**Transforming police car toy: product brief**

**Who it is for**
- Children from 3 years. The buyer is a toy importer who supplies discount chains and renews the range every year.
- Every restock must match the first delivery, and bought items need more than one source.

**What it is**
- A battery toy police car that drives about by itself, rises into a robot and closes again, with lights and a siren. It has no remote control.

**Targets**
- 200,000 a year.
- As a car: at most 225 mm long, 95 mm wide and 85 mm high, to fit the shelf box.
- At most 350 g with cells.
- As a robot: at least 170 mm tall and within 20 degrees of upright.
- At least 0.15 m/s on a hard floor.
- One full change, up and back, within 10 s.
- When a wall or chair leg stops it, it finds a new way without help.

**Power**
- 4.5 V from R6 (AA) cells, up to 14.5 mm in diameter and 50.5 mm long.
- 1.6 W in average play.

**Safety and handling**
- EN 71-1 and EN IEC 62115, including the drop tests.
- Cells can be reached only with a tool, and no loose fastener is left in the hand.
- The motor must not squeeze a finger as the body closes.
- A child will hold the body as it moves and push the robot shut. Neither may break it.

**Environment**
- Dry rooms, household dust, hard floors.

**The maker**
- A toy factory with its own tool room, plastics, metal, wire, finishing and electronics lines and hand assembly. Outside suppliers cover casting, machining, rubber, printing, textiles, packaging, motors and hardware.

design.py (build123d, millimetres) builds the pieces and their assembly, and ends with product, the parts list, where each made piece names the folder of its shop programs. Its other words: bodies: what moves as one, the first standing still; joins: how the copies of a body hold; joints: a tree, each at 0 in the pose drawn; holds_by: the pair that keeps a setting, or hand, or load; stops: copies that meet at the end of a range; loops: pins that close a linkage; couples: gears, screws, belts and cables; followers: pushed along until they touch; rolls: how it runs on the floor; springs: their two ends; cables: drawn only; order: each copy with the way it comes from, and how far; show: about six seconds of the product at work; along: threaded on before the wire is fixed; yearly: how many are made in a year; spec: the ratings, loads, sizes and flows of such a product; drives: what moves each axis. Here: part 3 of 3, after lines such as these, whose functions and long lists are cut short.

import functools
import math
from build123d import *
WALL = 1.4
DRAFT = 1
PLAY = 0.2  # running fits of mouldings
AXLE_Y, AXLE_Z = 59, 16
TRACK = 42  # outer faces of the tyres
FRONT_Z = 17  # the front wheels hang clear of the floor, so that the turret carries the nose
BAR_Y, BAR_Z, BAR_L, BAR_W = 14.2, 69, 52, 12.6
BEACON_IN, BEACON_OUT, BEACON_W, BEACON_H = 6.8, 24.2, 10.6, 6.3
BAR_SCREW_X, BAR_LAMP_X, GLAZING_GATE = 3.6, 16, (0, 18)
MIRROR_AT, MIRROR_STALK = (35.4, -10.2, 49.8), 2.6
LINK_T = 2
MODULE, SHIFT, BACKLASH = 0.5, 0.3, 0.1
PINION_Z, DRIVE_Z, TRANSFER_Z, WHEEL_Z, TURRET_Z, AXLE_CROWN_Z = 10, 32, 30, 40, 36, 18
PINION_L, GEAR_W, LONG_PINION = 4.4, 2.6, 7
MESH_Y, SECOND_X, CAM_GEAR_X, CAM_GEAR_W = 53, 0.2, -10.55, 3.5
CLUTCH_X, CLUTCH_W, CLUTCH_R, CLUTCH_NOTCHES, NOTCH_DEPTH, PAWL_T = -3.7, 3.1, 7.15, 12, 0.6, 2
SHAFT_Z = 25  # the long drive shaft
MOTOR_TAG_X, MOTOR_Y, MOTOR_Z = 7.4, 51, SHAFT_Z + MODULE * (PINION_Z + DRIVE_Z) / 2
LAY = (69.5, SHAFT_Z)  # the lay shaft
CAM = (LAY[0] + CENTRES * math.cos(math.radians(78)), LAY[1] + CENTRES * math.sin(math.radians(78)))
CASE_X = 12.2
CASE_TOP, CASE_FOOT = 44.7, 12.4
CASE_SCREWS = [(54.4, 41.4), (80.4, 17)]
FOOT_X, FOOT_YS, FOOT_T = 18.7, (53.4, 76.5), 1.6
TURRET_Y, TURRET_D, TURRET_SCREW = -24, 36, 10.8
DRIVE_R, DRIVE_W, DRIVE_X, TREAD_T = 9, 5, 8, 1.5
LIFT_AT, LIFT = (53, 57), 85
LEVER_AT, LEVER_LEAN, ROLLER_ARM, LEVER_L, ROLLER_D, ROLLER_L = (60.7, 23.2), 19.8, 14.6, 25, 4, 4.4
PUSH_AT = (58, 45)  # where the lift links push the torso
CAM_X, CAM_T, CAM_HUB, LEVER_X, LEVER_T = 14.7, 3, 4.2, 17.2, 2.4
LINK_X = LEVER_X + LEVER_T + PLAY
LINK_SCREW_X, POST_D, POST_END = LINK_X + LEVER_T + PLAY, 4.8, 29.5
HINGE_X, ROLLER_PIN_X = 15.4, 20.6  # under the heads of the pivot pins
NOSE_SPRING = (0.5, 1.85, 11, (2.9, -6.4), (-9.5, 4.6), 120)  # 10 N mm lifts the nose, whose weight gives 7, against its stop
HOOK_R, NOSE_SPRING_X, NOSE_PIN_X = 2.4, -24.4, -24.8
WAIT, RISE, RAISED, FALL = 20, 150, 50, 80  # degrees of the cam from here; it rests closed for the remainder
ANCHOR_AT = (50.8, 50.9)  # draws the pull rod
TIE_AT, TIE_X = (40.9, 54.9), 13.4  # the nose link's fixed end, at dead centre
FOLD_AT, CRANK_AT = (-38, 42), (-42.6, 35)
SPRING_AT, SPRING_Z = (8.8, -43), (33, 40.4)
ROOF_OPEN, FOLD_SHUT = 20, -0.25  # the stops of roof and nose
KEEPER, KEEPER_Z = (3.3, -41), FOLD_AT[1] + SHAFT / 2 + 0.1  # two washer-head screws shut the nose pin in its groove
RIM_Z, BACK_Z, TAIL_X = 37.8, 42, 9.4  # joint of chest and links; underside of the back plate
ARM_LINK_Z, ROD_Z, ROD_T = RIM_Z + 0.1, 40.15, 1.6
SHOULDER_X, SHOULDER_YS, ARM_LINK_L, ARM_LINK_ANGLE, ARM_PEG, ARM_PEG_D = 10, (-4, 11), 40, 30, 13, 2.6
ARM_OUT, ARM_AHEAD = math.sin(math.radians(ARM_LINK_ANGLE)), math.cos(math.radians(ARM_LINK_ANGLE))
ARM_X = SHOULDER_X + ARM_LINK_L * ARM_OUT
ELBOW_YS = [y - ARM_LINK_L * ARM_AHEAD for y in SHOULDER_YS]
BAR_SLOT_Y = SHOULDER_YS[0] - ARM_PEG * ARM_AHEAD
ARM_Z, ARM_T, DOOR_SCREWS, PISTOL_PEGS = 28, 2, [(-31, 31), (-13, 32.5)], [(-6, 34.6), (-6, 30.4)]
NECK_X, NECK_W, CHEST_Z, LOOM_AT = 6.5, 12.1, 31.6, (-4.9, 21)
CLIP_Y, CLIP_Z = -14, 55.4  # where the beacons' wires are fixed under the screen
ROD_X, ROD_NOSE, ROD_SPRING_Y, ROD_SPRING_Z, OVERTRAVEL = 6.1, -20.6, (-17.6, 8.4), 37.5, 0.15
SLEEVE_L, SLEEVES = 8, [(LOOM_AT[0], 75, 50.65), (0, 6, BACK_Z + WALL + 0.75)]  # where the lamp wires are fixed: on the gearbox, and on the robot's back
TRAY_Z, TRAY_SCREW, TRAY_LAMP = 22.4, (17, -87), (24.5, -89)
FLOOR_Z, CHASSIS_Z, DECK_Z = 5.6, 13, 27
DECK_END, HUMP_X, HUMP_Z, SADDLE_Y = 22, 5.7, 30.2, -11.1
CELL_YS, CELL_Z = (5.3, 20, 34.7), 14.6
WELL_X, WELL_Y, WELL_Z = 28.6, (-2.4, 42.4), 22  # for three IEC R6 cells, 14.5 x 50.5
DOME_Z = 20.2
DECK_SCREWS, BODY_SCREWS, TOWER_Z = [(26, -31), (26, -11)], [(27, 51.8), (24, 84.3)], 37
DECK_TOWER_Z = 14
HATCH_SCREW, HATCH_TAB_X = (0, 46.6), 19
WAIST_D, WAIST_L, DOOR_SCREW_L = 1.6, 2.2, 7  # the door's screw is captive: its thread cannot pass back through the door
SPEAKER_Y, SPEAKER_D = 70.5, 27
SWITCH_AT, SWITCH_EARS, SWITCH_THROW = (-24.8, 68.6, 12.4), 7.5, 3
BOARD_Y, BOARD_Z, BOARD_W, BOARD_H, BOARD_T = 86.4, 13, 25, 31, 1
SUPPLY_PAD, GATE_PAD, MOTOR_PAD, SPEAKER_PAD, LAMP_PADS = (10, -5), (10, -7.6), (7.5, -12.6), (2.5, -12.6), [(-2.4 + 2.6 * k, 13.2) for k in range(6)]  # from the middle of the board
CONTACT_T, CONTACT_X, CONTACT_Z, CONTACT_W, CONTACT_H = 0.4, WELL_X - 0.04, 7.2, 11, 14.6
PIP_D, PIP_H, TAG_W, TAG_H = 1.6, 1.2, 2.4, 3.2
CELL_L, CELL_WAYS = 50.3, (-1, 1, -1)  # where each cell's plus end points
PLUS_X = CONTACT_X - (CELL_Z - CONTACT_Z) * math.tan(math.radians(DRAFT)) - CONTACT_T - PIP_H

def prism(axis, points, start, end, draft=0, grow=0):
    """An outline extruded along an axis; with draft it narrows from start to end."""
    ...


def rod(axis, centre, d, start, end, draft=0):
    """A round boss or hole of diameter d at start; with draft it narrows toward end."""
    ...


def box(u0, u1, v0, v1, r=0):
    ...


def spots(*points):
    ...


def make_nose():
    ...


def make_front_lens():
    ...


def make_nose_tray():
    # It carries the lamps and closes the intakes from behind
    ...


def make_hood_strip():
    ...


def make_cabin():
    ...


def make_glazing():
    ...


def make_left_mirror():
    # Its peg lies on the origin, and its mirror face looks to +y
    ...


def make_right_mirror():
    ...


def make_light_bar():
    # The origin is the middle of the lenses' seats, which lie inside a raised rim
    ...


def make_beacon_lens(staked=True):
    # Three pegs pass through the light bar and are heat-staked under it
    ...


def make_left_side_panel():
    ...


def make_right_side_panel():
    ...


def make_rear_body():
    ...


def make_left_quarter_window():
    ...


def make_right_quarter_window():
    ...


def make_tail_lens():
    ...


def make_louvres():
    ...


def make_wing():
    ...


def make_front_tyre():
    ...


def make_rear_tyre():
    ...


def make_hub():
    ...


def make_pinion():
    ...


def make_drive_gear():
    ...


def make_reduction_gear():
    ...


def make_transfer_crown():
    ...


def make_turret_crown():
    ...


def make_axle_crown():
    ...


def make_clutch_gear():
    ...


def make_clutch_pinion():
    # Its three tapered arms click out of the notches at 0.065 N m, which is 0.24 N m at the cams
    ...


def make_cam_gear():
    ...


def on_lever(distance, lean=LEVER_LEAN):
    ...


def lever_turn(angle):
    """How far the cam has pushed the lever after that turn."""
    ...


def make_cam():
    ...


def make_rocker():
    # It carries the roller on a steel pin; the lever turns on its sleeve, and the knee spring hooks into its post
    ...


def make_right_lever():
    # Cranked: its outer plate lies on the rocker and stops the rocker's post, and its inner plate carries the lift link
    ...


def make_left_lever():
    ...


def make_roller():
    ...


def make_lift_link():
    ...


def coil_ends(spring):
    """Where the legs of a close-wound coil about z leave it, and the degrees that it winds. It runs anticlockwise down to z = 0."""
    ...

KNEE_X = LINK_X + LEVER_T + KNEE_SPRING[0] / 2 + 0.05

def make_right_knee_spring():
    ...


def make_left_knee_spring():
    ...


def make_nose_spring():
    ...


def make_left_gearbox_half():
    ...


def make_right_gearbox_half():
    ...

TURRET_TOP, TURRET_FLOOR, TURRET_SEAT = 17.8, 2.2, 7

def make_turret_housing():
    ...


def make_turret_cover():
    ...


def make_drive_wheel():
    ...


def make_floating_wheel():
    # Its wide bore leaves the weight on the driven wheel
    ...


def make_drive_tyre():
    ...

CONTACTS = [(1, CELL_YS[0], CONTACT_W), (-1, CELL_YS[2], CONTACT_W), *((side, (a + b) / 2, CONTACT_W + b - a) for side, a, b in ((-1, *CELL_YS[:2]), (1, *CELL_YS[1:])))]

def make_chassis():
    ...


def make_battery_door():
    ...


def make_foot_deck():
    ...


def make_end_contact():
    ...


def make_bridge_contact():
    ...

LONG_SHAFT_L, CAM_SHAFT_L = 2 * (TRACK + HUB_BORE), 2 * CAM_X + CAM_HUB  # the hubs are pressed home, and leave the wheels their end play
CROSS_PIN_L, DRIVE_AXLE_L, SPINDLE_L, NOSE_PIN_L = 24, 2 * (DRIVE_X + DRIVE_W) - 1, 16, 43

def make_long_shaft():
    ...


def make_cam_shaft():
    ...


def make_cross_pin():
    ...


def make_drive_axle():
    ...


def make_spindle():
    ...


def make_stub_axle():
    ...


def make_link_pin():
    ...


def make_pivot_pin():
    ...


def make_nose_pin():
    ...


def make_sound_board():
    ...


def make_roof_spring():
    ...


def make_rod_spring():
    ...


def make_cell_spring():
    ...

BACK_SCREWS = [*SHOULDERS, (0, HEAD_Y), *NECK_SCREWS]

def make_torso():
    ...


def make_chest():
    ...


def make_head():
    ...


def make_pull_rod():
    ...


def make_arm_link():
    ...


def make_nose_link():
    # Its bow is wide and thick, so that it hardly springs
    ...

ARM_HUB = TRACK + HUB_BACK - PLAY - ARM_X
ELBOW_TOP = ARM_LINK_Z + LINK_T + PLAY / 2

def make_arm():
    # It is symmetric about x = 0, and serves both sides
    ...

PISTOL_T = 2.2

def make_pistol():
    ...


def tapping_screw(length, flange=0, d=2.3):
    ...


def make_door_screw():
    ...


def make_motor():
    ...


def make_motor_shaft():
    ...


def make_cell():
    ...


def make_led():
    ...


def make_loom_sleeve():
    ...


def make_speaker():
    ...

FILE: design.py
def make_switch():
    # Its ears lie on z = 0, and the slider points down
    with BuildPart() as switch:
        add([prism("z", box(-2.8, 2.8, -9.7, 9.7, 1), 0, 0.5), prism("z", box(-2.8, 2.8, -5.2, 5.2), 0.5, 5), *(prism("z", box(-0.7, 0.7, y - 0.2, y + 0.2), 5, 7.5) for y in (-3, 0, 3))])
        add([prism("z", box(-1.55, 1.55, -1.5 - SWITCH_THROW / 2, 1.5 + SWITCH_THROW / 2), -1, 0.6), prism("z", box(-2.05, 2.05, -3 - SWITCH_THROW / 2, 3 + SWITCH_THROW / 2), 0.5, 3), *(rod("z", (0, way * SWITCH_EARS), 2.2, -1, 1) for way in (1, -1))], mode=Mode.SUBTRACT)
    return switch.part


def make_switch_slider():
    with BuildPart() as slider:
        add([prism("z", box(-2, 2, -3, 3), 0.55, 2.95), prism("z", box(-1.5, 1.5, -1.5, 1.5), -8, 0.6)])
    return slider.part


# Places
X, Y, Z = Vector(1, 0, 0), Vector(0, 1, 0), Vector(0, 0, 1)
SIDES = (1, -1)


def at(point, axis, heading=None):
    """A place whose z lies along axis, and whose x along heading."""
    return Location(Plane(Vector(point), x_dir=heading, z_dir=axis))


def side_at(x, point):
    return Vector(x, *point)


def meshed(driver, driver_teeth, pitch_point, origin, axis, teeth):
    """The place of a gear whose gap takes the driver's tooth at the pitch point."""
    frame, arm = Plane(driver), Vector(pitch_point) - origin
    seen = frame.to_local_coords(Vector(pitch_point))
    way = math.copysign(1, frame.z_dir.cross(Vector(pitch_point) - frame.origin).dot(axis.cross(arm)))
    phase = math.atan2(seen.Y, seen.X) * driver_teeth / (2 * math.pi) + 0.5
    return at(origin, axis, arm - axis * arm.dot(axis)) * Rot(Z=-way * phase * 360 / teeth)


PINION_R = MODULE * PINION_Z / 2
LAY_TO_CAM = (side_at(0, CAM) - side_at(0, LAY)).normalized()
TURRET = Vector(0, TURRET_Y, 0)
SPINDLE_Z, NOSE_PINION_Y = TURRET_TOP - 1.3 - PINION_L, SADDLE_Y - 1.2 - PINION_L
motor_pinion = at((0, MESH_Y, MOTOR_Z), Y, -Z)
drive_gear = meshed(motor_pinion, PINION_Z, (0, MESH_Y, MOTOR_Z - PINION_R), Vector(0, MESH_Y, SHAFT_Z), Y, DRIVE_Z)
transfer_crown = meshed(drive_gear, PINION_Z, (PINION_R, LAY[0] - MODULE * TRANSFER_Z / 2, SHAFT_Z), side_at(0, LAY), -X, TRANSFER_Z)
second_gear = meshed(transfer_crown, PINION_Z, side_at(0, LAY) + LAY_TO_CAM * PINION_R, side_at(SECOND_X, CAM), -X, WHEEL_Z)
clutch_gear = meshed(second_gear, PINION_Z, side_at(0, CAM) - LAY_TO_CAM * PINION_R, side_at(CLUTCH_X, LAY), -X, WHEEL_Z)
cam_gear = meshed(clutch_gear, PINION_Z, side_at(0, LAY) + LAY_TO_CAM * PINION_R, side_at(CAM_GEAR_X, CAM), X, WHEEL_Z)
nose_pinion = at((0, NOSE_PINION_Y + PINION_L, SHAFT_Z), -Y, -Z)
turret_crown = meshed(nose_pinion, PINION_Z, (0, TURRET_Y + MODULE * TURRET_Z / 2, SHAFT_Z - PINION_R), TURRET + Z * SHAFT_Z, Z, TURRET_Z)
spindle_pinion = at(TURRET + Z * (SPINDLE_Z + PINION_L), -Z, X)
axle_crown = meshed(spindle_pinion, PINION_Z, (PINION_R, TURRET_Y, DRIVE_R + MODULE * AXLE_CROWN_Z / 2), TURRET + Z * DRIVE_R, -X, AXLE_CROWN_Z)
LEVER_END, ROLLER_AT = (tuple(on_lever(distance))[:2] for distance in (LEVER_L, ROLLER_ARM))
LEVER_WAY = side_at(0, LEVER_END) - side_at(0, LEVER_AT)
on_post = lambda side, x: at(side_at(side * x, LEVER_AT), X * side, LEVER_WAY)
ARM_WAYS = {side: Vector(side * ARM_OUT, -ARM_AHEAD, 0) for side in SIDES}
wheel = lambda side, y: at((side * TRACK, y, AXLE_Z if y > 0 else FRONT_Z), X * side, Z)
contact_place = lambda side, y: at((side * CONTACT_X, y, CONTACT_Z), -X * side, -Y * side) * Rot(X=DRAFT)  # against the wall of the well
TURRET_SCREWS = [TURRET + Vector(0, side * TURRET_SCREW, TURRET_SEAT) for side in SIDES]
LAMPS = [Vector(x, y, TRAY_Z - WALL - 1) for x, y in spots(TRAY_LAMP)] + [Vector(x, y, BAR_Z - 2.6) for x, y in spots((BAR_LAMP_X, BAR_Y))]

if __name__ == "__main__":
    screw, long_screw, flanged, switch_screw = tapping_screw(6), tapping_screw(8), tapping_screw(5, 6.4), tapping_screw(5, 0, 2)

    pinion, cross_pin, long_shaft, hub, beacon, cell = make_pinion(), make_cross_pin(), make_long_shaft(), make_hub(), make_beacon_lens(), make_cell()
    cam, roller, lift_link, arm_link, arm, pistol, stub, led = make_cam(), make_roller(), make_lift_link(), make_arm_link(), make_arm(), make_pistol(), make_stub_axle(), make_led()
    front_tyre, rear_tyre, drive_tyre = make_front_tyre(), make_rear_tyre(), make_drive_tyre()
    rocker, pivot_pin, cell_spring, sleeve, post_screw = make_rocker(), make_pivot_pin(), make_cell_spring(), make_loom_sleeve(), tapping_screw(5, 8)
    end_contact, bridge_contact, link_pin, case_screw = make_end_contact(), make_bridge_contact(), make_link_pin(), tapping_screw(18)
    assembly = Compound(children=[
        Location() * make_chassis(),  # Chassis-1
        Location() * make_foot_deck(),  # Foot deck-1
        *[at((x, y, DECK_TOWER_Z - WALL), -Z) * screw for x, y in spots(*DECK_SCREWS)],  # Screw
        Location() * make_battery_door(),  # Battery door-1
        at((*HATCH_SCREW, FLOOR_Z), -Z) * make_door_screw(),  # Door screw-1
        *[contact_place(side, y) * end_contact for side, y, w in CONTACTS[:2]],  # End contact
        *[contact_place(side, y) * bridge_contact for side, y, w in CONTACTS[2:]],  # Bridge contact
        *[contact_place(-way, y) * Pos(0, CELL_Z - CONTACT_Z, CONTACT_T) * cell_spring for y, way in zip(CELL_YS, CELL_WAYS)],  # Cell spring
        *[at((way * (PLUS_X - CELL_L), y, CELL_Z), X * way) * cell for y, way in zip(CELL_YS, CELL_WAYS)],  # Cell
        Pos(SWITCH_AT) * make_switch(),  # Switch-1
        Pos(Vector(SWITCH_AT) + Y * SWITCH_THROW / 2) * make_switch_slider(),  # Switch slider-1
        *[Pos(Vector(SWITCH_AT) + Vector(0, way * SWITCH_EARS, 0.5)) * switch_screw for way in SIDES],  # Switch screw
        Pos(0, SPEAKER_Y, FLOOR_Z + WALL) * make_speaker(),  # Speaker-1
        at((0, BOARD_Y, BOARD_Z + BOARD_H / 2), Y, -X) * make_sound_board(),  # Sound board-1
        *[Pos(point) * sleeve for point in SLEEVES],  # Loom sleeve
        Location() * make_left_gearbox_half(),  # Left gearbox half-1
        Location() * make_right_gearbox_half(),  # Right gearbox half-1
        *[at(side_at(-CASE_X, point), -X) * case_screw for point in CASE_SCREWS],  # Gearbox screw
        *[Pos(x, y, CASE_FOOT + FOOT_T - 0.15) * screw for x, y in spots(*((FOOT_X, y) for y in FOOT_YS))],  # Screw
        at((0, MOTOR_Y, MOTOR_Z), Y, X) * make_motor(),  # Motor-1
        at((0, MOTOR_Y, MOTOR_Z), Y, X) * make_motor_shaft(),  # Motor shaft-1
        *[place * pinion for place in (motor_pinion, nose_pinion, spindle_pinion)],  # Pinion
        at((0, NOSE_PINION_Y, SHAFT_Z), Y) * long_shaft,  # Long shaft-1
        drive_gear * make_drive_gear(),  # Drive gear-1
        transfer_crown * make_transfer_crown(),  # Transfer crown-1
        second_gear * make_reduction_gear(),  # Reduction gear-1
        clutch_gear * make_clutch_gear(),  # Clutch gear-1
        clutch_gear * Pos(Z=CLUTCH_W - PAWL_T - 0.1) * make_clutch_pinion(),  # Clutch pinion-1
        cam_gear * make_cam_gear(),  # Cam gear-1
        *[at(side_at(-CROSS_PIN_L / 2, point), X) * cross_pin for point in (LAY, ANCHOR_AT)],  # Cross pin
        at(side_at(-CAM_SHAFT_L / 2, CAM), X, Y) * make_cam_shaft(),  # Cam shaft-1
        *[at(side_at(side * CAM_X, CAM), X, Y) * cam for side in SIDES],  # Cam
        *[on_post(side, LEVER_X) * rocker for side in SIDES],  # Rocker
        on_post(1, LEVER_X) * make_left_lever(),  # Left lever-1
        on_post(-1, LEVER_X) * make_right_lever(),  # Right lever-1
        on_post(1, KNEE_X) * make_left_knee_spring(),  # Left knee spring-1
        on_post(-1, KNEE_X) * make_right_knee_spring(),  # Right knee spring-1
        *[on_post(side, CAM_X) * Pos(X=ROLLER_ARM) * roller for side in SIDES],  # Roller
        *[at(side_at(side * x, point), -X * side) * pivot_pin for x, point in ((HINGE_X, LIFT_AT), (ROLLER_PIN_X, ROLLER_AT)) for side in SIDES],  # Pivot pin
        *[at(side_at(side * POST_END, LEVER_AT), X * side) * post_screw for side in SIDES],  # Post screw
        *[at(side_at(side * LINK_X, LEVER_END), X * side, side_at(0, PUSH_AT) - side_at(0, LEVER_END)) * lift_link for side in SIDES],  # Lift link
        *[at(side_at(side * LINK_SCREW_X, point), X * side) * flanged for point in (LEVER_END, PUSH_AT) for side in SIDES],  # Flanged screw
        Pos(TURRET) * make_turret_housing(),  # Turret housing-1
        Pos(TURRET) * make_turret_cover(),  # Turret cover-1
        *[at(point, -Z) * long_screw for point in TURRET_SCREWS],  # Long screw
        Pos(TURRET + Z * SPINDLE_Z) * make_spindle(),  # Spindle-1
        turret_crown * make_turret_crown(),  # Turret crown-1
        at((-DRIVE_AXLE_L / 2, TURRET_Y, DRIVE_R), X) * make_drive_axle(),  # Drive axle-1
        axle_crown * make_axle_crown(),  # Axle crown-1
        at((DRIVE_X + DRIVE_W / 2, TURRET_Y, DRIVE_R), X) * make_drive_wheel(),  # Drive wheel-1
        at((-DRIVE_X - DRIVE_W / 2, TURRET_Y, DRIVE_R), -X) * make_floating_wheel(),  # Floating wheel-1
        *[at((side * (DRIVE_X + DRIVE_W / 2), TURRET_Y, DRIVE_R), X) * drive_tyre for side in SIDES],  # Drive tyre
        at((-LONG_SHAFT_L / 2, AXLE_Y, AXLE_Z), X) * long_shaft,  # Long shaft-2
        *[wheel(side, y) * hub for y in (AXLE_Y, -AXLE_Y) for side in SIDES],  # Hub
        *[wheel(side, AXLE_Y) * rear_tyre for side in SIDES],  # Rear tyre
        *[wheel(side, -AXLE_Y) * front_tyre for side in SIDES],  # Front tyre
        Location() * make_rear_body(),  # Rear body-1
        *[at((x, y, TOWER_Z - WALL), -Z) * long_screw for x, y in spots(*BODY_SCREWS)],  # Long screw
        Location() * make_left_quarter_window(),  # Left quarter window-1
        Location() * make_right_quarter_window(),  # Right quarter window-1
        Location() * make_tail_lens(),  # Tail lens-1
        Location() * make_louvres(),  # Louvres-1
        Location() * make_wing(),  # Wing-1
        Location() * make_torso(),  # Torso-1
        Location() * make_chest(),  # Chest-1
        Location() * make_head(),  # Head-1
        *[Pos(x, y, BACK_Z + WALL) * long_screw for x, y in BACK_SCREWS],  # Long screw
        Location() * make_hood_strip(),  # Hood strip-1
        Location() * make_pull_rod(),  # Pull rod-1
        at((0, ROD_SPRING_Y[0], ROD_SPRING_Z), Y) * make_rod_spring(),  # Rod spring-1
        *[at((side * SHOULDER_X, y, ARM_LINK_Z), Z, ARM_WAYS[side]) * arm_link for y in SHOULDER_YS for side in SIDES],  # Arm link
        *[Pos(X=side * ARM_X) * arm for side in SIDES],  # Arm
        *[Pos(side * ARM_X, y, ELBOW_TOP) * flanged for y in ELBOW_YS for side in SIDES],  # Flanged screw
        Location() * make_left_side_panel(),  # Left side panel-1
        Location() * make_right_side_panel(),  # Right side panel-1
        *[at(side_at(side * (ARM_X - ARM_T / 2), point), -X * side) * long_screw for point in DOOR_SCREWS for side in SIDES],  # Panel screw
        *[Pos(X=side * (ARM_X + (ARM_T + PISTOL_T) / 2)) * pistol for side in SIDES],  # Pistol
        *[at((side * (ARM_X - ARM_HUB - PLAY), -AXLE_Y, FRONT_Z), X * side) * stub for side in SIDES],  # Stub axle
        Location() * make_nose_link(),  # Nose link-1
        *[place * link_pin for place in (at(side_at(TIE_X + LINK_T + PLAY, TIE_AT), -X), at(side_at(TIE_X - PLAY, CRANK_AT), X))],  # Link pin
        Location() * make_nose(),  # Nose-1
        Location() * make_front_lens(),  # Front lens-1
        Location() * make_nose_tray(),  # Nose tray-1
        *[at((x, y, TRAY_Z - WALL), -Z) * long_screw for x, y in spots(TRAY_SCREW)],  # Long screw
        at(side_at(NOSE_PIN_X, FOLD_AT), X) * make_nose_pin(),  # Nose pin-1
        at(side_at(NOSE_SPRING_X, FOLD_AT), X, Y) * make_nose_spring(),  # Nose spring-1
        *[Pos(x, y, KEEPER_Z) * flanged for x, y in spots(KEEPER)],  # Flanged screw
        Location() * make_cabin(),  # Cabin-1
        Location() * make_glazing(),  # Glazing-1
        Pos(*SPRING_AT, SPRING_Z[0]) * make_roof_spring(),  # Roof spring-1
        Pos(MIRROR_AT) * make_left_mirror(),  # Left mirror-1
        Pos(-MIRROR_AT[0], *MIRROR_AT[1:]) * make_right_mirror(),  # Right mirror-1
        Pos(0, BAR_Y, BAR_Z) * make_light_bar(),  # Light bar-1
        *[at((x, y, 63.6), -Z) * long_screw for x, y in spots((BAR_SCREW_X, BAR_Y))],  # Long screw
        Pos(BEACON_IN, BAR_Y, BAR_Z) * beacon,  # Red beacon lens-1
        Pos(-BEACON_IN, BAR_Y, BAR_Z) * Rot(Z=180) * beacon,  # Blue beacon lens-1
        *[Pos(point) * led for point in LAMPS],  # LED
    ])

WHITE, BLACK, GREY = "#f1f2f4 plastic", "#1c1c1e plastic", "#9c9ea0 plastic"


def made(folder, material, finish, **more):
    return {"folder": folder, "material": material, "finish": finish, **more}


def special_screw(name, grams, start, end):
    return {"bought": name, "finish": "zinc steel", "material": "steel", "grams": grams, "threads": [{"male": True, "d": 2.3, "pitch": -1, "from": [0, 0, -start], "to": [0, 0, -end]}]}


def copies(name, *numbers):
    return [f"{name}-{n}" for n in numbers]


def hinge(name, on, point, axis, **more):
    return {"name": name, "type": "hinge", "on": on, "moves": name, "at": list(point), "axis": list(axis), **more}


def put(names, way=None, travel=40, **more):
    step = {"put": [names] if isinstance(names, str) else names, **more}
    return step if way is None else {**step, "from": list(way), "travel": travel}


def group(name, *steps):
    return {"group": name, "steps": list(steps)}


def wire(colour, d, *legs):
    """A wire through points; a body's name holds for the points after it."""
    stops = []
    for leg in legs:
        if isinstance(leg, str):
            body = leg
        else:
            stops.append((body, Vector(leg)))
    ways = [(b[1] - a[1]).normalized() for a, b in zip(stops, stops[1:])]
    return {"d": d, "finish": f"{colour} plastic", "through": [[body, list(point), list((a + b).normalized())] for (body, point), a, b in zip(stops, ways[:1] + ways, ways + ways[-1:])]}


def nose_leg(tip, level):
    return [NOSE_SPRING_X + level, FOLD_AT[0] + tip[0], FOLD_AT[1] + tip[1]]


def on_board(pad):
    return (-pad[0], BOARD_Y + BOARD_T + 0.45, BOARD_Z + BOARD_H / 2 + pad[1])


def under_board(side, pad):
    x, y, z = on_board((-side * pad[0], pad[1]))
    return [(x, BOARD_Y - 1, 10.9), (x, y + 0.6, 12.4), (x, y, z)]


def under_axle(side):
    return [(side * 22.1, 47.4, 17), (side * 22.2, 52, 11), (side * 21.8, 57, 10.6), (side * 20.6, 62, 11.6), (side * 20.6, 65.6, 16)]


def round_board(side):
    return [(side * 18, 80, 22), (side * 16, 87.4, 23.4), on_board((-side * SUPPLY_PAD[0], SUPPLY_PAD[1]))]


def lane(k, middle=0):
    return middle + 0.72 * (2.5 - k)


def lamp_wire(colour, k, *rest):
    """One of the six wires that run side by side from sleeve to sleeve: over the gearbox, up through the axis of the lift between its two pins, and down the torso's tail."""
    pad_x, y, z = on_board(LAMP_PADS[k])
    (x0, y0, z0), (_, y1, z1) = SLEEVES
    fixed = [(y0 + 3, z0), (y0, z0), (y0 - SLEEVE_L, z0), (64, z0), (60.4, 48.6), (57.4, 46.6), (54.2, 47.6), (53.2, 51), (53, 54)]
    tail = [(50.6, 56.8), (45, 57), (31, 51), (24.4, 48), (LOOM_AT[1] + 0.6, 50.4), (LOOM_AT[1] - 1, 53.4)]
    back = [(14, 52), (10.4, 46), *((y1 + d, z1) for d in (1.5, 0, -SLEEVE_L, -SLEEVE_L - 1.5))]
    return wire(colour, 0.7, "frame", (pad_x, y, z), (pad_x, y, 44.6), (pad_x, y - 2.4, 46.6), *((lane(k, x0), *p) for p in fixed), "lift", *((lane(k, x0), *p) for p in tail), *((lane(k), *p) for p in back), *rest)


def lead(lamp, side):
    return LAMPS[lamp] + Vector(side * 1.25, 0, -3.6)


def to_roof(k):
    """A loop toward the roof's hinge gives the slack for its opening."""
    x = lane(k + 1)
    return (lane(k), -10, 44.2), (x, -19, 45), (x, -24.6, 47.6), "roof", (x, -22.6, 50.8), (x, CLIP_Y - 2, CLIP_Z - 0.9), (x, CLIP_Y + 2, CLIP_Z + 0.9), (x, 2, 60.6)


def to_nose(k, side):
    """Under the nose spring, outboard of the ear that stops the hood, and along the hood."""
    x = -20.6 + 0.38 * side
    return (lane(k), -7 - side / 2, 47.4), (-3.6, -10 - side / 2, 50.2), (-9, -14 - side / 2, 48.6), (x + 6.6, -20, 44.6), (x + 1.4, -28, 42), (x, -35, 38.8), "chest fold", (x, -48, 42), (x, -62, 40), (x - 1.7, -76, 28), (x - 2.3, -80, 18), (x - 2.7, -84, 16), lead(1, side)


TAG_X, TAG_Z = WELL_X - 1.1, CONTACT_Z + CONTACT_H + TAG_H - 0.8
SPRUNG_CONTACTS = ["End contact-1", "Bridge contact-1", "Bridge contact-2"]
HANDS = {"left": 1, "right": -1}
NUMBER = {"left": 1, "right": 2}
ACETAL, NYLON, WIRE = ("acetal (POM)", "#ecebe4 plastic"), ("PA6", "#e6e0cc plastic"), ("cold-heading steel C10C", "nickel")
SPRING = ("spring steel", "spring steel")
MOTOR = "brushed DC motor, size 130, 4.5 V 0.25 A, 4500 rpm at 0.5 mN m"
SWITCH = "slide switch SS12F15, 50 V 0.5 A"
LIFT_RATIO = DRIVE_Z / PINION_Z * TRANSFER_Z / PINION_Z * (WHEEL_Z / PINION_Z) ** 3
MOTOR_NM, MOTOR_SPEED, GEAR_EFFICIENCY, CLUTCH_NM = 0.0005, 4500 * 6, 0.55, 0.24

product = {
    "name": "Transforming robot police car toy",
    "yearly": 200000,
    "pieces": {
        "Chassis": made("chassis", "ABS", BLACK),
        "Foot deck": made("foot_deck", "ABS", "#c4c6ca plastic"),
        "Battery door": made("battery_door", "ABS", BLACK),
        "End contact": made("end_contact", "steel DC01", "nickel"),
        "Bridge contact": made("bridge_contact", "steel DC01", "nickel"),
        "Cell spring": made("cell_spring", "spring steel", "nickel"),
        "Sound board": made("sound_board", "FR4", "green plastic"),
        "Left gearbox half": made("left_gearbox_half", "ABS", BLACK),
        "Right gearbox half": made("right_gearbox_half", "ABS", BLACK),
        "Pinion": made("pinion", *NYLON),
        "Drive gear": made("drive_gear", *ACETAL),
        "Transfer crown": made("transfer_crown", *NYLON),
        "Reduction gear": made("reduction_gear", *ACETAL),
        "Clutch gear": made("clutch_gear", *NYLON),
        "Clutch pinion": made("clutch_pinion", *ACETAL),
        "Cam gear": made("cam_gear", *NYLON),
        "Cam": made("cam", *NYLON),
        "Rocker": made("rocker", *ACETAL),
        "Left lever": made("left_lever", *ACETAL),
        "Right lever": made("right_lever", *ACETAL),
        "Left knee spring": made("left_knee_spring", *SPRING),
        "Right knee spring": made("right_knee_spring", *SPRING),
        "Roller": made("roller", *ACETAL),
        "Lift link": made("lift_link", "PA6", BLACK),
        "Long shaft": made("long_shaft", *WIRE),
        "Cam shaft": made("cam_shaft", *WIRE),
        "Cross pin": made("cross_pin", *WIRE),
        "Spindle": made("spindle", *WIRE),
        "Drive axle": made("drive_axle", *WIRE),
        "Stub axle": made("stub_axle", *WIRE),
        "Nose pin": made("nose_pin", *WIRE),
        "Link pin": made("link_pin", *WIRE),
        "Pivot pin": made("pivot_pin", *WIRE),
        "Turret housing": made("turret_housing", "ABS", BLACK),
        "Turret cover": made("turret_cover", "ABS", BLACK),
        "Turret crown": made("turret_crown", *ACETAL),
        "Axle crown": made("axle_crown", *ACETAL),
        "Drive wheel": made("drive_wheel", "acetal (POM)", BLACK),
        "Floating wheel": made("floating_wheel", "acetal (POM)", BLACK),
        "Drive tyre": made("drive_tyre", "TPE", "black rubber"),
        "Hub": made("hub", "ABS", GREY),
        "Rear tyre": made("rear_tyre", "ABS", "#262628 plastic"),
        "Front tyre": made("front_tyre", "ABS", "#262628 plastic"),
        "Rear body": made("rear_body", "ABS", WHITE),
        "Left quarter window": made("left_quarter_window", "ABS", BLACK),
        "Right quarter window": made("right_quarter_window", "ABS", BLACK),
        "Tail lens": made("tail_lens", "PS", "#d02020 clear plastic"),
        "Louvres": made("louvres", "ABS", "#48484b plastic"),
        "Wing": made("wing", "ABS", BLACK),
        "Torso": made("torso", "ABS", "#77767c plastic"),
        "Chest": made("chest", "ABS", "#c4c6ca plastic"),
        "Head": made("head", "ABS", "chrome"),
        "Hood strip": made("hood_strip", "ABS", "#3a76b6 plastic"),
        "Pull rod": made("pull_rod", "acetal (POM)", BLACK),
        "Rod spring": made("rod_spring", *SPRING),
        "Arm link": made("arm_link", "PA6", BLACK),
        "Nose link": made("nose_link", "acetal (POM)", BLACK),
        "Arm": made("arm", "ABS", BLACK),
        "Pistol": made("pistol", "ABS", GREY),
        "Left side panel": made("left_side_panel", "ABS", WHITE),
        "Right side panel": made("right_side_panel", "ABS", WHITE),
        "Nose": made("nose", "ABS", WHITE),
        "Nose spring": made("nose_spring", *SPRING),
        "Front lens": made("front_lens", "PS", "#cdbfc0 frosted plastic"),
        "Nose tray": made("nose_tray", "ABS", BLACK),
        "Cabin": made("cabin", "ABS", WHITE),
        "Glazing": made("glazing", "ABS", BLACK),
        "Roof spring": made("roof_spring", *SPRING),
        "Left mirror": made("left_mirror", "ABS", WHITE),
        "Right mirror": made("right_mirror", "ABS", WHITE),
        "Light bar": made("light_bar", "ABS", "chrome"),
        "Red beacon lens": made("beacon_lens", "PS", "#e8302c translucent plastic", set=True),
        "Blue beacon lens": made("beacon_lens", "PS", "#1c6cc4 translucent plastic", set=True),
        "Screw": {"bought": "TAPPING 2.3x6"},
        "Long screw": {"bought": "TAPPING 2.3x8"},
        "Panel screw": {"bought": "TAPPING 2.3x8"},
        "Switch screw": {"bought": "TAPPING 2x5"},
        "Gearbox screw": {"bought": "TAPPING 2.3x18"},
        "Flanged screw": special_screw("washer-head tapping screw 2.3 x 5, cross recess", 0.3, 0, 5),
        "Post screw": special_screw("washer-head tapping screw 2.3 x 5, washer 8, cross recess", 0.4, 0, 5),
        "Door screw": special_screw("captive tapping screw 2.3 x 7, waisted shank, cross recess", 0.3, WAIST_L, DOOR_SCREW_L),
        "Loom sleeve": {"bought": "PVC heat-shrink sleeve 3.2 mm, 8 long", "finish": BLACK, "material": "PVC", "grams": 0.04},
        "Cell": {"bought": "CELL AA", "grams": 23},
        "LED": {"bought": "LED 3"},
        "Motor": {"bought": MOTOR, "finish": "zinc steel", "material": "steel", "grams": 16.7},
        "Motor shaft": {"bought": MOTOR, "finish": "steel", "material": "steel", "grams": 0.8},
        "Speaker": {"bought": "speaker 27 mm, 8 ohm 0.5 W", "finish": "zinc steel", "material": "steel", "grams": 5},
        "Switch": {"bought": SWITCH, "finish": "zinc steel", "material": "steel", "grams": 0.8},
        "Switch slider": {"bought": SWITCH, "finish": "orange plastic", "material": "PA6", "grams": 0.2},
    },
    "bodies": {
        "frame": ["Chassis-1"],
        "switch": ["Switch slider-1"],
        "rotor": ["Motor shaft-1", "Pinion-1"],
        "drive shaft": ["Long shaft-1", "Drive gear-1", "Pinion-2"],
        "transfer crown": ["Transfer crown-1"],
        "second gear": ["Reduction gear-1"],
        "third gear": ["Clutch gear-1", "Clutch pinion-1"],  # the clutch slips only when the cams are jammed; one body
        "cam": ["Cam shaft-1", "Cam gear-1", *copies("Cam", 1, 2)],
        "spindle": ["Spindle-1", "Turret crown-1", "Pinion-3"],
        "turret": ["Turret housing-1", "Turret cover-1", *copies("Long screw", 1, 2)],
        "drive axle": ["Drive axle-1", "Axle crown-1", "Drive wheel-1", "Drive tyre-1"],
        "floating wheel": ["Floating wheel-1", "Drive tyre-2"],
        "rear axle": ["Long shaft-2", *copies("Hub", 1, 2), *copies("Rear tyre", 1, 2)],
        "lift": ["Torso-1", "Chest-1", "Head-1", "Hood strip-1", "Roof spring-1", "Rod spring-1", "Loom sleeve-2", *copies("Long screw", *range(7, 14)), *copies("Flanged screw", 3, 4, 9, 10)],
        "pull rod": ["Pull rod-1"],
        "nose link": ["Nose link-1"],
        "chest fold": ["Nose-1", "Front lens-1", "Nose tray-1", "Nose pin-1", "Nose spring-1", "Link pin-2", *copies("Long screw", 14, 15), *copies("LED", 1, 2)],
        "roof": ["Cabin-1", "Glazing-1", "Left mirror-1", "Right mirror-1", "Light bar-1", "Red beacon lens-1", "Blue beacon lens-1", *copies("Long screw", 16, 17), *copies("LED", 3, 4)],
        **{name: members for hand, n in NUMBER.items() for name, members in {
            # The roller turns on its pin, and the rocker leaves the lever only when the robot is held or forced shut; one body
            f"{hand} lever": [f"{hand.title()} lever-1", f"Rocker-{n}", f"{hand.title()} knee spring-1", f"Roller-{n}", f"Pivot pin-{n + 2}", f"Flanged screw-{n}"],
            f"{hand} lift link": [f"Lift link-{n}"],
            f"{hand} shoulder": [f"Arm link-{n}"],
            f"{hand} stay": [f"Arm link-{n + 2}"],
            f"{hand} arm": [f"Arm-{n}", f"{hand.title()} side panel-1", f"Pistol-{n}", *copies("Panel screw", n, n + 2), *copies("Flanged screw", n + 4, n + 6)],
            f"{hand} front wheel": [f"Hub-{n + 2}", f"Front tyre-{n}", f"Stub axle-{n}"],
        }.items()},
    },
    "joins": [
        # On knurls, but for the motor's smooth shaft, the cams on their squares, and the drive tyres, which are stretched on
        *([a, b, "press"] for a, b in [
            ("Pinion-1", "Motor shaft-1"), ("Pinion-2", "Long shaft-1"), ("Drive gear-1", "Long shaft-1"), ("Pinion-3", "Spindle-1"), ("Turret crown-1", "Spindle-1"),
            ("Axle crown-1", "Drive axle-1"), ("Drive wheel-1", "Drive axle-1"), ("Drive tyre-1", "Drive wheel-1"), ("Drive tyre-2", "Floating wheel-1"), ("Cam gear-1", "Cam shaft-1"), ("Cam-1", "Cam shaft-1"), ("Cam-2", "Cam shaft-1"),
            ("Nose pin-1", "Nose-1"), ("Link pin-1", "Left gearbox half-1"), ("Link pin-2", "Nose-1"),
            *((pin, "Left gearbox half-1") for pin in copies("Cross pin", 1, 2)),
            ("Pivot pin-1", "Left gearbox half-1"), ("Pivot pin-2", "Right gearbox half-1"), ("Pivot pin-3", "Rocker-1"), ("Pivot pin-4", "Rocker-2"),
            *(two for n in (1, 2) for two in ((f"Hub-{n}", "Long shaft-2"), (f"Hub-{n + 2}", f"Stub axle-{n}"))),
        ]),
        ["Red beacon lens-1", "Light bar-1", "stake"], ["Blue beacon lens-1", "Light bar-1", "stake"],
        *([f"Cell spring-{n}", contact, "solder"] for n, contact in enumerate(SPRUNG_CONTACTS, 1)),
        # Solvent cement; hot melt on contacts, speaker, board, sleeves and lamps
        *([a, b, "glue"] for a, b in [
            *((f"{name}-1", "Rear body-1") for name in ("Left quarter window", "Right quarter window", "Tail lens", "Louvres")),
            ("Hood strip-1", "Torso-1"), ("Front lens-1", "Nose-1"), ("Left mirror-1", "Cabin-1"), ("Right mirror-1", "Cabin-1"),
            ("Pistol-1", "Arm-1"), ("Pistol-2", "Arm-2"), ("Speaker-1", "Chassis-1"), ("Sound board-1", "Chassis-1"), ("Loom sleeve-1", "Right gearbox half-1"), ("Loom sleeve-2", "Torso-1"),
            *(two for n in (1, 2) for two in ((f"Rear tyre-{n}", f"Hub-{n}"), (f"Front tyre-{n}", f"Hub-{n + 2}"))),
            *((contact, "Chassis-1") for name in ("End contact", "Bridge contact") for contact in copies(name, 1, 2)),
            ("LED-1", "Nose tray-1"), ("LED-2", "Nose tray-1"), ("LED-3", "Light bar-1"), ("LED-4", "Light bar-1"),
        ]),
    ],
    "joints": [
        hinge("cam", "frame", side_at(0, CAM), X),
        hinge("third gear", "frame", side_at(0, LAY), X),
        hinge("second gear", "frame", side_at(0, CAM), X),
        hinge("transfer crown", "frame", side_at(0, LAY), X),
        hinge("drive shaft", "frame", (0, MESH_Y, SHAFT_Z), Y),
        hinge("rotor", "frame", (0, MOTOR_Y, MOTOR_Z), Y),
        hinge("spindle", "frame", TURRET + Z * DOME_Z, Z),
        # The spindle swings the turret round through its axle crown when the car is blocked; a free hinge
        hinge("turret", "frame", TURRET + Z * TURRET_TOP, Z),
        hinge("drive axle", "turret", TURRET + Z * DRIVE_R, X),
        hinge("floating wheel", "turret", (-DRIVE_X - DRIVE_W / 2, TURRET_Y, DRIVE_R), X),
        hinge("rear axle", "frame", (0, AXLE_Y, AXLE_Z), X),
        hinge("lift", "frame", side_at(0, LIFT_AT), -X, range=[0, LIFT]),
        {"name": "pull rod", "type": "slide", "on": "lift", "moves": "pull rod", "at": [0, 0, ROD_Z + ROD_T / 2], "axis": list(Y), "range": [0, 8.1]},
        hinge("nose link", "frame", side_at(TIE_X + 1, TIE_AT), -X),
        hinge("chest fold", "lift", side_at(0, FOLD_AT), X, range=[FOLD_SHUT, 85]),
        hinge("roof", "lift", side_at(0, FOLD_AT), X, range=[0, ROOF_OPEN], after={"cam": 120}),  # the nose must first fold out of its way
        *(joint for hand, side in HANDS.items() for joint in [
            hinge(f"{hand} lever", "frame", side_at(side * (LEVER_X + 1), LEVER_AT), X, range=[0, lever_turn(WAIT + RISE)]),
            hinge(f"{hand} lift link", f"{hand} lever", side_at(side * (LINK_X + 1), LEVER_END), X),
            hinge(f"{hand} shoulder", "lift", (side * SHOULDER_X, SHOULDER_YS[0], ARM_LINK_Z + 1), Z * side),
            hinge(f"{hand} stay", "lift", (side * SHOULDER_X, SHOULDER_YS[1], ARM_LINK_Z + 1), Z * side),
            hinge(f"{hand} arm", f"{hand} shoulder", (side * ARM_X, ELBOW_YS[0], ARM_LINK_Z + 1), Z * side),
            hinge(f"{hand} front wheel", f"{hand} arm", (side * ARM_X, -AXLE_Y, FRONT_Z), X),
        ]),
        {"name": "switch", "type": "slide", "on": "frame", "moves": "switch", "at": list(SWITCH_AT), "axis": list(-Y), "range": [0, SWITCH_THROW], "holds_by": ["Switch slider-1", "Switch-1"]},
    ],
    "loops": [
        {"between": ["pull rod", "frame"], "type": "slot", "at": list(side_at(0, ANCHOR_AT)), "axis": list(X), "along": list(Z)},
        {"between": ["nose link", "chest fold"], "at": list(side_at(TIE_X + 1, CRANK_AT)), "axis": list(X)},
        *(loop for hand, side in HANDS.items() for loop in [
            {"between": [f"{hand} lift link", "lift"], "at": list(side_at(side * (LINK_X + 1), PUSH_AT)), "axis": list(X)},
            {"between": ["pull rod", f"{hand} shoulder"], "type": "slot", "at": [side * (SHOULDER_X + ARM_PEG * ARM_OUT), BAR_SLOT_Y, ROD_Z + ROD_T / 2], "axis": list(Z), "along": list(X)},
            {"between": [f"{hand} stay", f"{hand} arm"], "at": [side * ARM_X, ELBOW_YS[1], ARM_LINK_Z + 1], "axis": list(Z)},
        ]),
    ],
    "couples": [
        {"follows": "third gear", "drive": "cam", "ratio": -WHEEL_Z / PINION_Z, "between": ["Clutch pinion-1", "Cam gear-1"]},
        {"follows": "second gear", "drive": "third gear", "ratio": -WHEEL_Z / PINION_Z, "between": ["Reduction gear-1", "Clutch gear-1"]},
        {"follows": "transfer crown", "drive": "second gear", "ratio": -WHEEL_Z / PINION_Z, "between": ["Transfer crown-1", "Reduction gear-1"]},
        {"follows": "drive shaft", "drive": "transfer crown", "ratio": TRANSFER_Z / PINION_Z, "between": ["Drive gear-1", "Transfer crown-1"]},
        {"follows": "rotor", "drive": "drive shaft", "ratio": -DRIVE_Z / PINION_Z, "between": ["Pinion-1", "Drive gear-1"]},
        {"follows": "spindle", "drive": "drive shaft", "ratio": PINION_Z / TURRET_Z, "between": ["Turret crown-1", "Pinion-2"]},
        {"follows": "drive axle", "drive": "spindle", "ratio": -PINION_Z / AXLE_CROWN_Z, "between": ["Axle crown-1", "Pinion-3"]},  # with the turret at rest
    ],
    "followers": [{"joint": "left lever", "between": ["Roller-1", "Cam-1"], "toward": -1}],  # the right lever rides on its cam alike
    "stops": [
        {"joint": "lift", "at": 0, "between": ["Chest-1", "Foot deck-1"]}, {"joint": "lift", "at": LIFT, "between": ["Torso-1", "Cross pin-2"]},
        {"joint": "roof", "at": 0, "between": ["Cabin-1", "Torso-1"]}, {"joint": "roof", "at": ROOF_OPEN, "between": ["Glazing-1", "Chest-1"]},
        {"joint": "chest fold", "at": FOLD_SHUT, "between": ["Nose-1", "Hood strip-1"]},
        *({"joint": f"{hand} shoulder", "at": 0, "between": [f"Arm link-{n}", "Chest-1"]} for hand, n in NUMBER.items()),
    ],
    "springs": [
        {"copy": "Roof spring-1", "from": ["lift", [*SPRING_AT, SPRING_Z[0]]], "to": ["roof", [*SPRING_AT, SPRING_Z[1]]]},
        {"copy": "Rod spring-1", "from": ["pull rod", [0, ROD_SPRING_Y[0], ROD_SPRING_Z]], "to": ["lift", [0, ROD_SPRING_Y[1], ROD_SPRING_Z]]},
        {"copy": "Nose spring-1", "from": ["lift", nose_leg(NOSE_SPRING[3], coil_ends(NOSE_SPRING)[0].Z)], "to": ["chest fold", nose_leg(NOSE_SPRING[4], 0)]},
    ],

    # One rail: three AA cells give 4.5 V, 0.4 A running and 0.67 A with the motor stalled, by way of the switch's middle tag to the board. The switch is the only stop.
    # Its contacts pass only 1 mA, to the gate of a 2 A logic-level MOSFET and a 4.7 kilohm resistor that shuts it; that MOSFET carries the return of the whole board and the motor.
    # On the board a second MOSFET guards against reversed cells, and a 0.75 A resettable fuse against a short.
    # Motor (0.25 A; 0.5 A and 1.5 mN m stalled): straight across the rail at the board, red and black 28 AWG. Speaker (0.17 A peak): the chip's audio output through a transistor, white pair.
    # Beacons and headlamps (up to 11 mA a pair of wires): three flasher outputs of the chip through resistors, six 30 AWG wires across the lift hinge. The tail lamps are on the board.
    "cables": [
        wire("red", 0.9, "frame", (-TAG_X, CELL_YS[2] + 4.3, TAG_Z), (-22.4, 45, 24.2), *under_axle(-1), (-21, 67.4, 21.4), (-23.4, SWITCH_AT[1], 22), Vector(SWITCH_AT) + Z * 7.4),
        wire("red", 0.9, "frame", Vector(SWITCH_AT) + Z * 7.4, (-23.4, 73.6, 22.6), *round_board(-1)),
        wire("yellow", 0.7, "frame", Vector(SWITCH_AT) + Vector(0, 3, 7.4), (-23.8, 74, 20.8), (-18, 80, 20.2), (-16, 87.4, 21.2), on_board(GATE_PAD)),
        wire("black", 0.9, "frame", (TAG_X, CELL_YS[0] - 4.3, TAG_Z), (23, 6, 24.4), (21, 30, 24.4), (21.6, 45, 24.2), *under_axle(1), (21, 72, 21), *round_board(1)),
        *(wire(colour, 0.9, "frame", (side * MOTOR_TAG_X, MOTOR_Y - 27.4, MOTOR_Z), (side * 8, 22.8, 28.4), (side * 10, 27, 24.8), (side * 13, 44, 24.6), (side * 14, 47, 14.4), (side * 15.2, 52, 10.9), (side * 15, 76, 10.9), *under_board(side, MOTOR_PAD)) for colour, side in (("black", 1), ("red", -1))),
        *(wire("white", 0.9, "frame", (side * SPEAKER_PAD[0], SPEAKER_Y + 9.5, 10), *under_board(side, SPEAKER_PAD)) for side in SIDES),
        lamp_wire("red", 0, *to_roof(0), (8, 10, 59.6), lead(2, -1)),
        lamp_wire("yellow", 1, *to_roof(1), (6, 7, 61), (14, 10.6, 60.6), lead(2, 1)),
        lamp_wire("blue", 2, *to_roof(2), (-9, 10, 59.6), lead(3, 1)),
        lamp_wire("yellow", 3, *to_roof(3), (-14, 9.6, 60.6), lead(3, -1)),
        lamp_wire("white", 4, *to_nose(4, 1)),
        lamp_wire("yellow", 5, *to_nose(5, -1)),
        *(wire(colour, 0.7, "chest fold", lead(1, side), (-18, TRAY_LAMP[1] + 3 * side, 16), (18, TRAY_LAMP[1] + 3 * side, 16), lead(0, side)) for colour, side in (("white", 1), ("yellow", -1))),
    ],
    # The front wheels hang 1.8 mm off the floor
    "rolls": {"along": list(-Y), "wheels": [["drive axle", "Drive tyre-1"], ["floating wheel", "Drive tyre-2"], ["rear axle", "Rear tyre-1", "Rear tyre-2"]], "driven_by": "drive axle"},
    # The lift asks 0.09 N m of the cams, and the clutch sets the peak. The same motor drives axle and turret, 20.7 to 1; listed once
    "drives": [
        {"joint": "cam", "by": ["Motor-1", "Motor shaft-1"], "rated": round(MOTOR_NM * LIFT_RATIO * GEAR_EFFICIENCY, 2), "peak": CLUTCH_NM, "speed": round(MOTOR_SPEED / LIFT_RATIO)},
    ],
    "order": [
        group("motor", put(["Motor-1", "Motor shaft-1"]), put("Pinion-1", Y, 12)),
        group("drive shaft", put("Long shaft-1"), put("Drive gear-1", Y, 15), put("Pinion-2", -Y, 10)),
        *(
            group(f"{hand} lever", put(f"Rocker-{n}"), put(f"Pivot pin-{n + 2}", X * side, 15), put(f"Roller-{n}", -X * side, 10), put(f"{hand.title()} lever-1", X * side, 15), put(f"{hand.title()} knee spring-1", X * side, 15))
            for hand, side in HANDS.items() for n in [NUMBER[hand]]
        ),
        group("drive", put("@motor"), put("@drive shaft", Y, 100)),
        group(
            "gearbox", put("Left gearbox half-1"), put(["Cross pin-1", "Cam shaft-1"], -X), put("Transfer crown-1", -X), put("@drive", -X), put("Reduction gear-1", -X), put("Clutch gear-1", -X),
            put("Clutch pinion-1", -X), put("Cam gear-1", -X), put("Right gearbox half-1", -X), put(copies("Gearbox screw", 1, 2), -X),
            *(step for hand, side in HANDS.items() for n in [NUMBER[hand]] for step in [put(f"Cam-{n}", X * side, 25), put(f"@{hand} lever", X * side, 25), put(f"Post screw-{n}", X * side, 25)]),
        ),
        group("spindle", put("Spindle-1"), put("Pinion-3", -Z, 10)),
        group("drive axle", put("Drive axle-1"), put("Axle crown-1", X, 20), put("Drive wheel-1", X, 10), put("Floating wheel-1", -X, 10), put("Drive tyre-1", X, 10), put("Drive tyre-2", -X, 10)),
        *(group(f"contact {n}", put(contact), put(f"Cell spring-{n}", X * way, 10)) for n, (contact, way) in enumerate(zip(SPRUNG_CONTACTS, CELL_WAYS), 1)),
        *(group(f"rear wheel {n}", put(f"Hub-{n}"), put(f"Rear tyre-{n}", X * side, 15)) for n, side in zip((1, 2), SIDES)),
        *(step for hand, side in HANDS.items() for n in [NUMBER[hand]] for step in [
            group(f"{hand} front wheel", put(f"Hub-{n + 2}"), put(f"Front tyre-{n}", X * side, 15)),
            group(
                f"{hand} arm", put(f"Arm-{n}"), put(f"Pistol-{n}", X * side, 10), put(f"{hand.title()} side panel-1", X * side, 15), put(copies("Panel screw", n, n + 2), -X * side, 15),
                put(f"Stub axle-{n}", -X * side, 20), put(f"@{hand} front wheel", X * side, 20),
            ),
        ]),
        group(
            "robot", put("Chest-1"), put(copies("Arm link", 1, 2, 3, 4), Z), put("Rod spring-1", Z), put("Pull rod-1", Z), put("Torso-1", Z), put(copies("Long screw", 7, 8, 9, 10, 12, 13), Z), put("Head-1", -Z), put("Long screw-11", Z),
            put(["@left arm"], -Z), put(["@right arm"], -Z), put(copies("Flanged screw", 5, 6, 7, 8), Z), put("Loom sleeve-2", Z),
        ),
        group("light bar", put("Light bar-1"), put(copies("LED", 3, 4), -Z, 15), put(["Red beacon lens-1", "Blue beacon lens-1"], Z, 15)),
        group("cabin", put("Cabin-1"), put("Left mirror-1", X, 10), put("Right mirror-1", -X, 10), put("Glazing-1", -Z), put("@light bar", Z), put(copies("Long screw", 16, 17), -Z)),
        group("lamp tray", put("Nose tray-1"), put(copies("LED", 1, 2), -Z, 20)),
        group("nose", put("Nose-1"), put("Front lens-1", path=[[0, 1.5, 0], [0, 0, -40]]), put("@lamp tray", -Z), put(copies("Long screw", 14, 15), -Z)),
        group("top", put("@cabin"), put("@nose", path=[[0, -8, 0], [0, -8, -8], [0, -20, 0], [0, 0, -60]]), put("Nose spring-1", -Z), put("Nose pin-1", -X, 60), put("Nose link-1", -Z), put("Link pin-2", -X, 15)),
        group(
            "rear body", put("Rear body-1"), *(put(f"{hand.title()} quarter window-1", path=[[-2.5 * side, 0, 0], [0, 0, -60]]) for hand, side in HANDS.items()),
            put("Tail lens-1", path=[[0, -1.2, 0], [0, 0, -60]]), put("Louvres-1", Z),
        ),
        put("Chassis-1"),
        *(put(f"@contact {n}", -Z) for n in (1, 2, 3)), put("End contact-2", -Z),
        put(["Switch-1", "Switch slider-1"], Z), put(copies("Switch screw", 1, 2), Z), put("Speaker-1", Z),
        # The turret is still open, so that an anvil backs the spindle while its crown is pressed on
        put("Turret housing-1", -Z), put("@spindle", -Z), put("Turret crown-1", Z), put("@drive axle", -Z), put("Turret cover-1", -Z), put(copies("Long screw", 1, 2), -Z),
        put("@gearbox", Z, 60), put(copies("Screw", 5, 6, 7, 8), Z, 60), put("Sound board-1", Z), put("Loom sleeve-1", Z),
        put("Foot deck-1", Z), put(copies("Screw", 1, 2, 3, 4), -Z),
        put("@robot", path=[[0, 0, 1.3], [0, -130, 0]]), put("Pivot pin-1", X), put("Pivot pin-2", -X), put("Cross pin-2", X),
        *(step for n, side in zip((1, 2), SIDES) for step in [put(f"Lift link-{n}", X * side, 25), put(copies("Flanged screw", n, n + 2), X * side, 25)]),
        put("Roof spring-1", Z), put("@top", Z, 70), put("Flanged screw-9", Z), put("Flanged screw-10", Z), put("Link pin-1", X), put("Hood strip-1", Z),
        put("@rear body", Y, 90), put("Wing-1", Z), put(copies("Long screw", 3, 4, 5, 6), -Z),
        put("Long shaft-2", X, 90), put("@rear wheel 1", X), put("@rear wheel 2", -X),
        put(copies("Cell", 1, 2, 3), -Z),
        put("Battery door-1", turn={"at": [0, WELL_Y[0], FLOOR_Z + WALL], "axis": list(-X), "angle": 12}, path=[[0, 4, -0.8], [0, 0, -20]]), put("Door screw-1", -Z),
    ],
    "show": [{"light": True, "seconds": 0.25}, *({"move": {"cam": a, "left lever": lever_turn(a), "turret": 36 * min(max(a - WAIT - RISE, 0) // 5, 10)}, "seconds": 1 / 12, "steady": True} for a in range(5, 361, 5))],
    "spec": {"size": [84, 201, 75], "grams": 310, "volts": 4.5, "watts": 1.6, "use": "toy"},
}
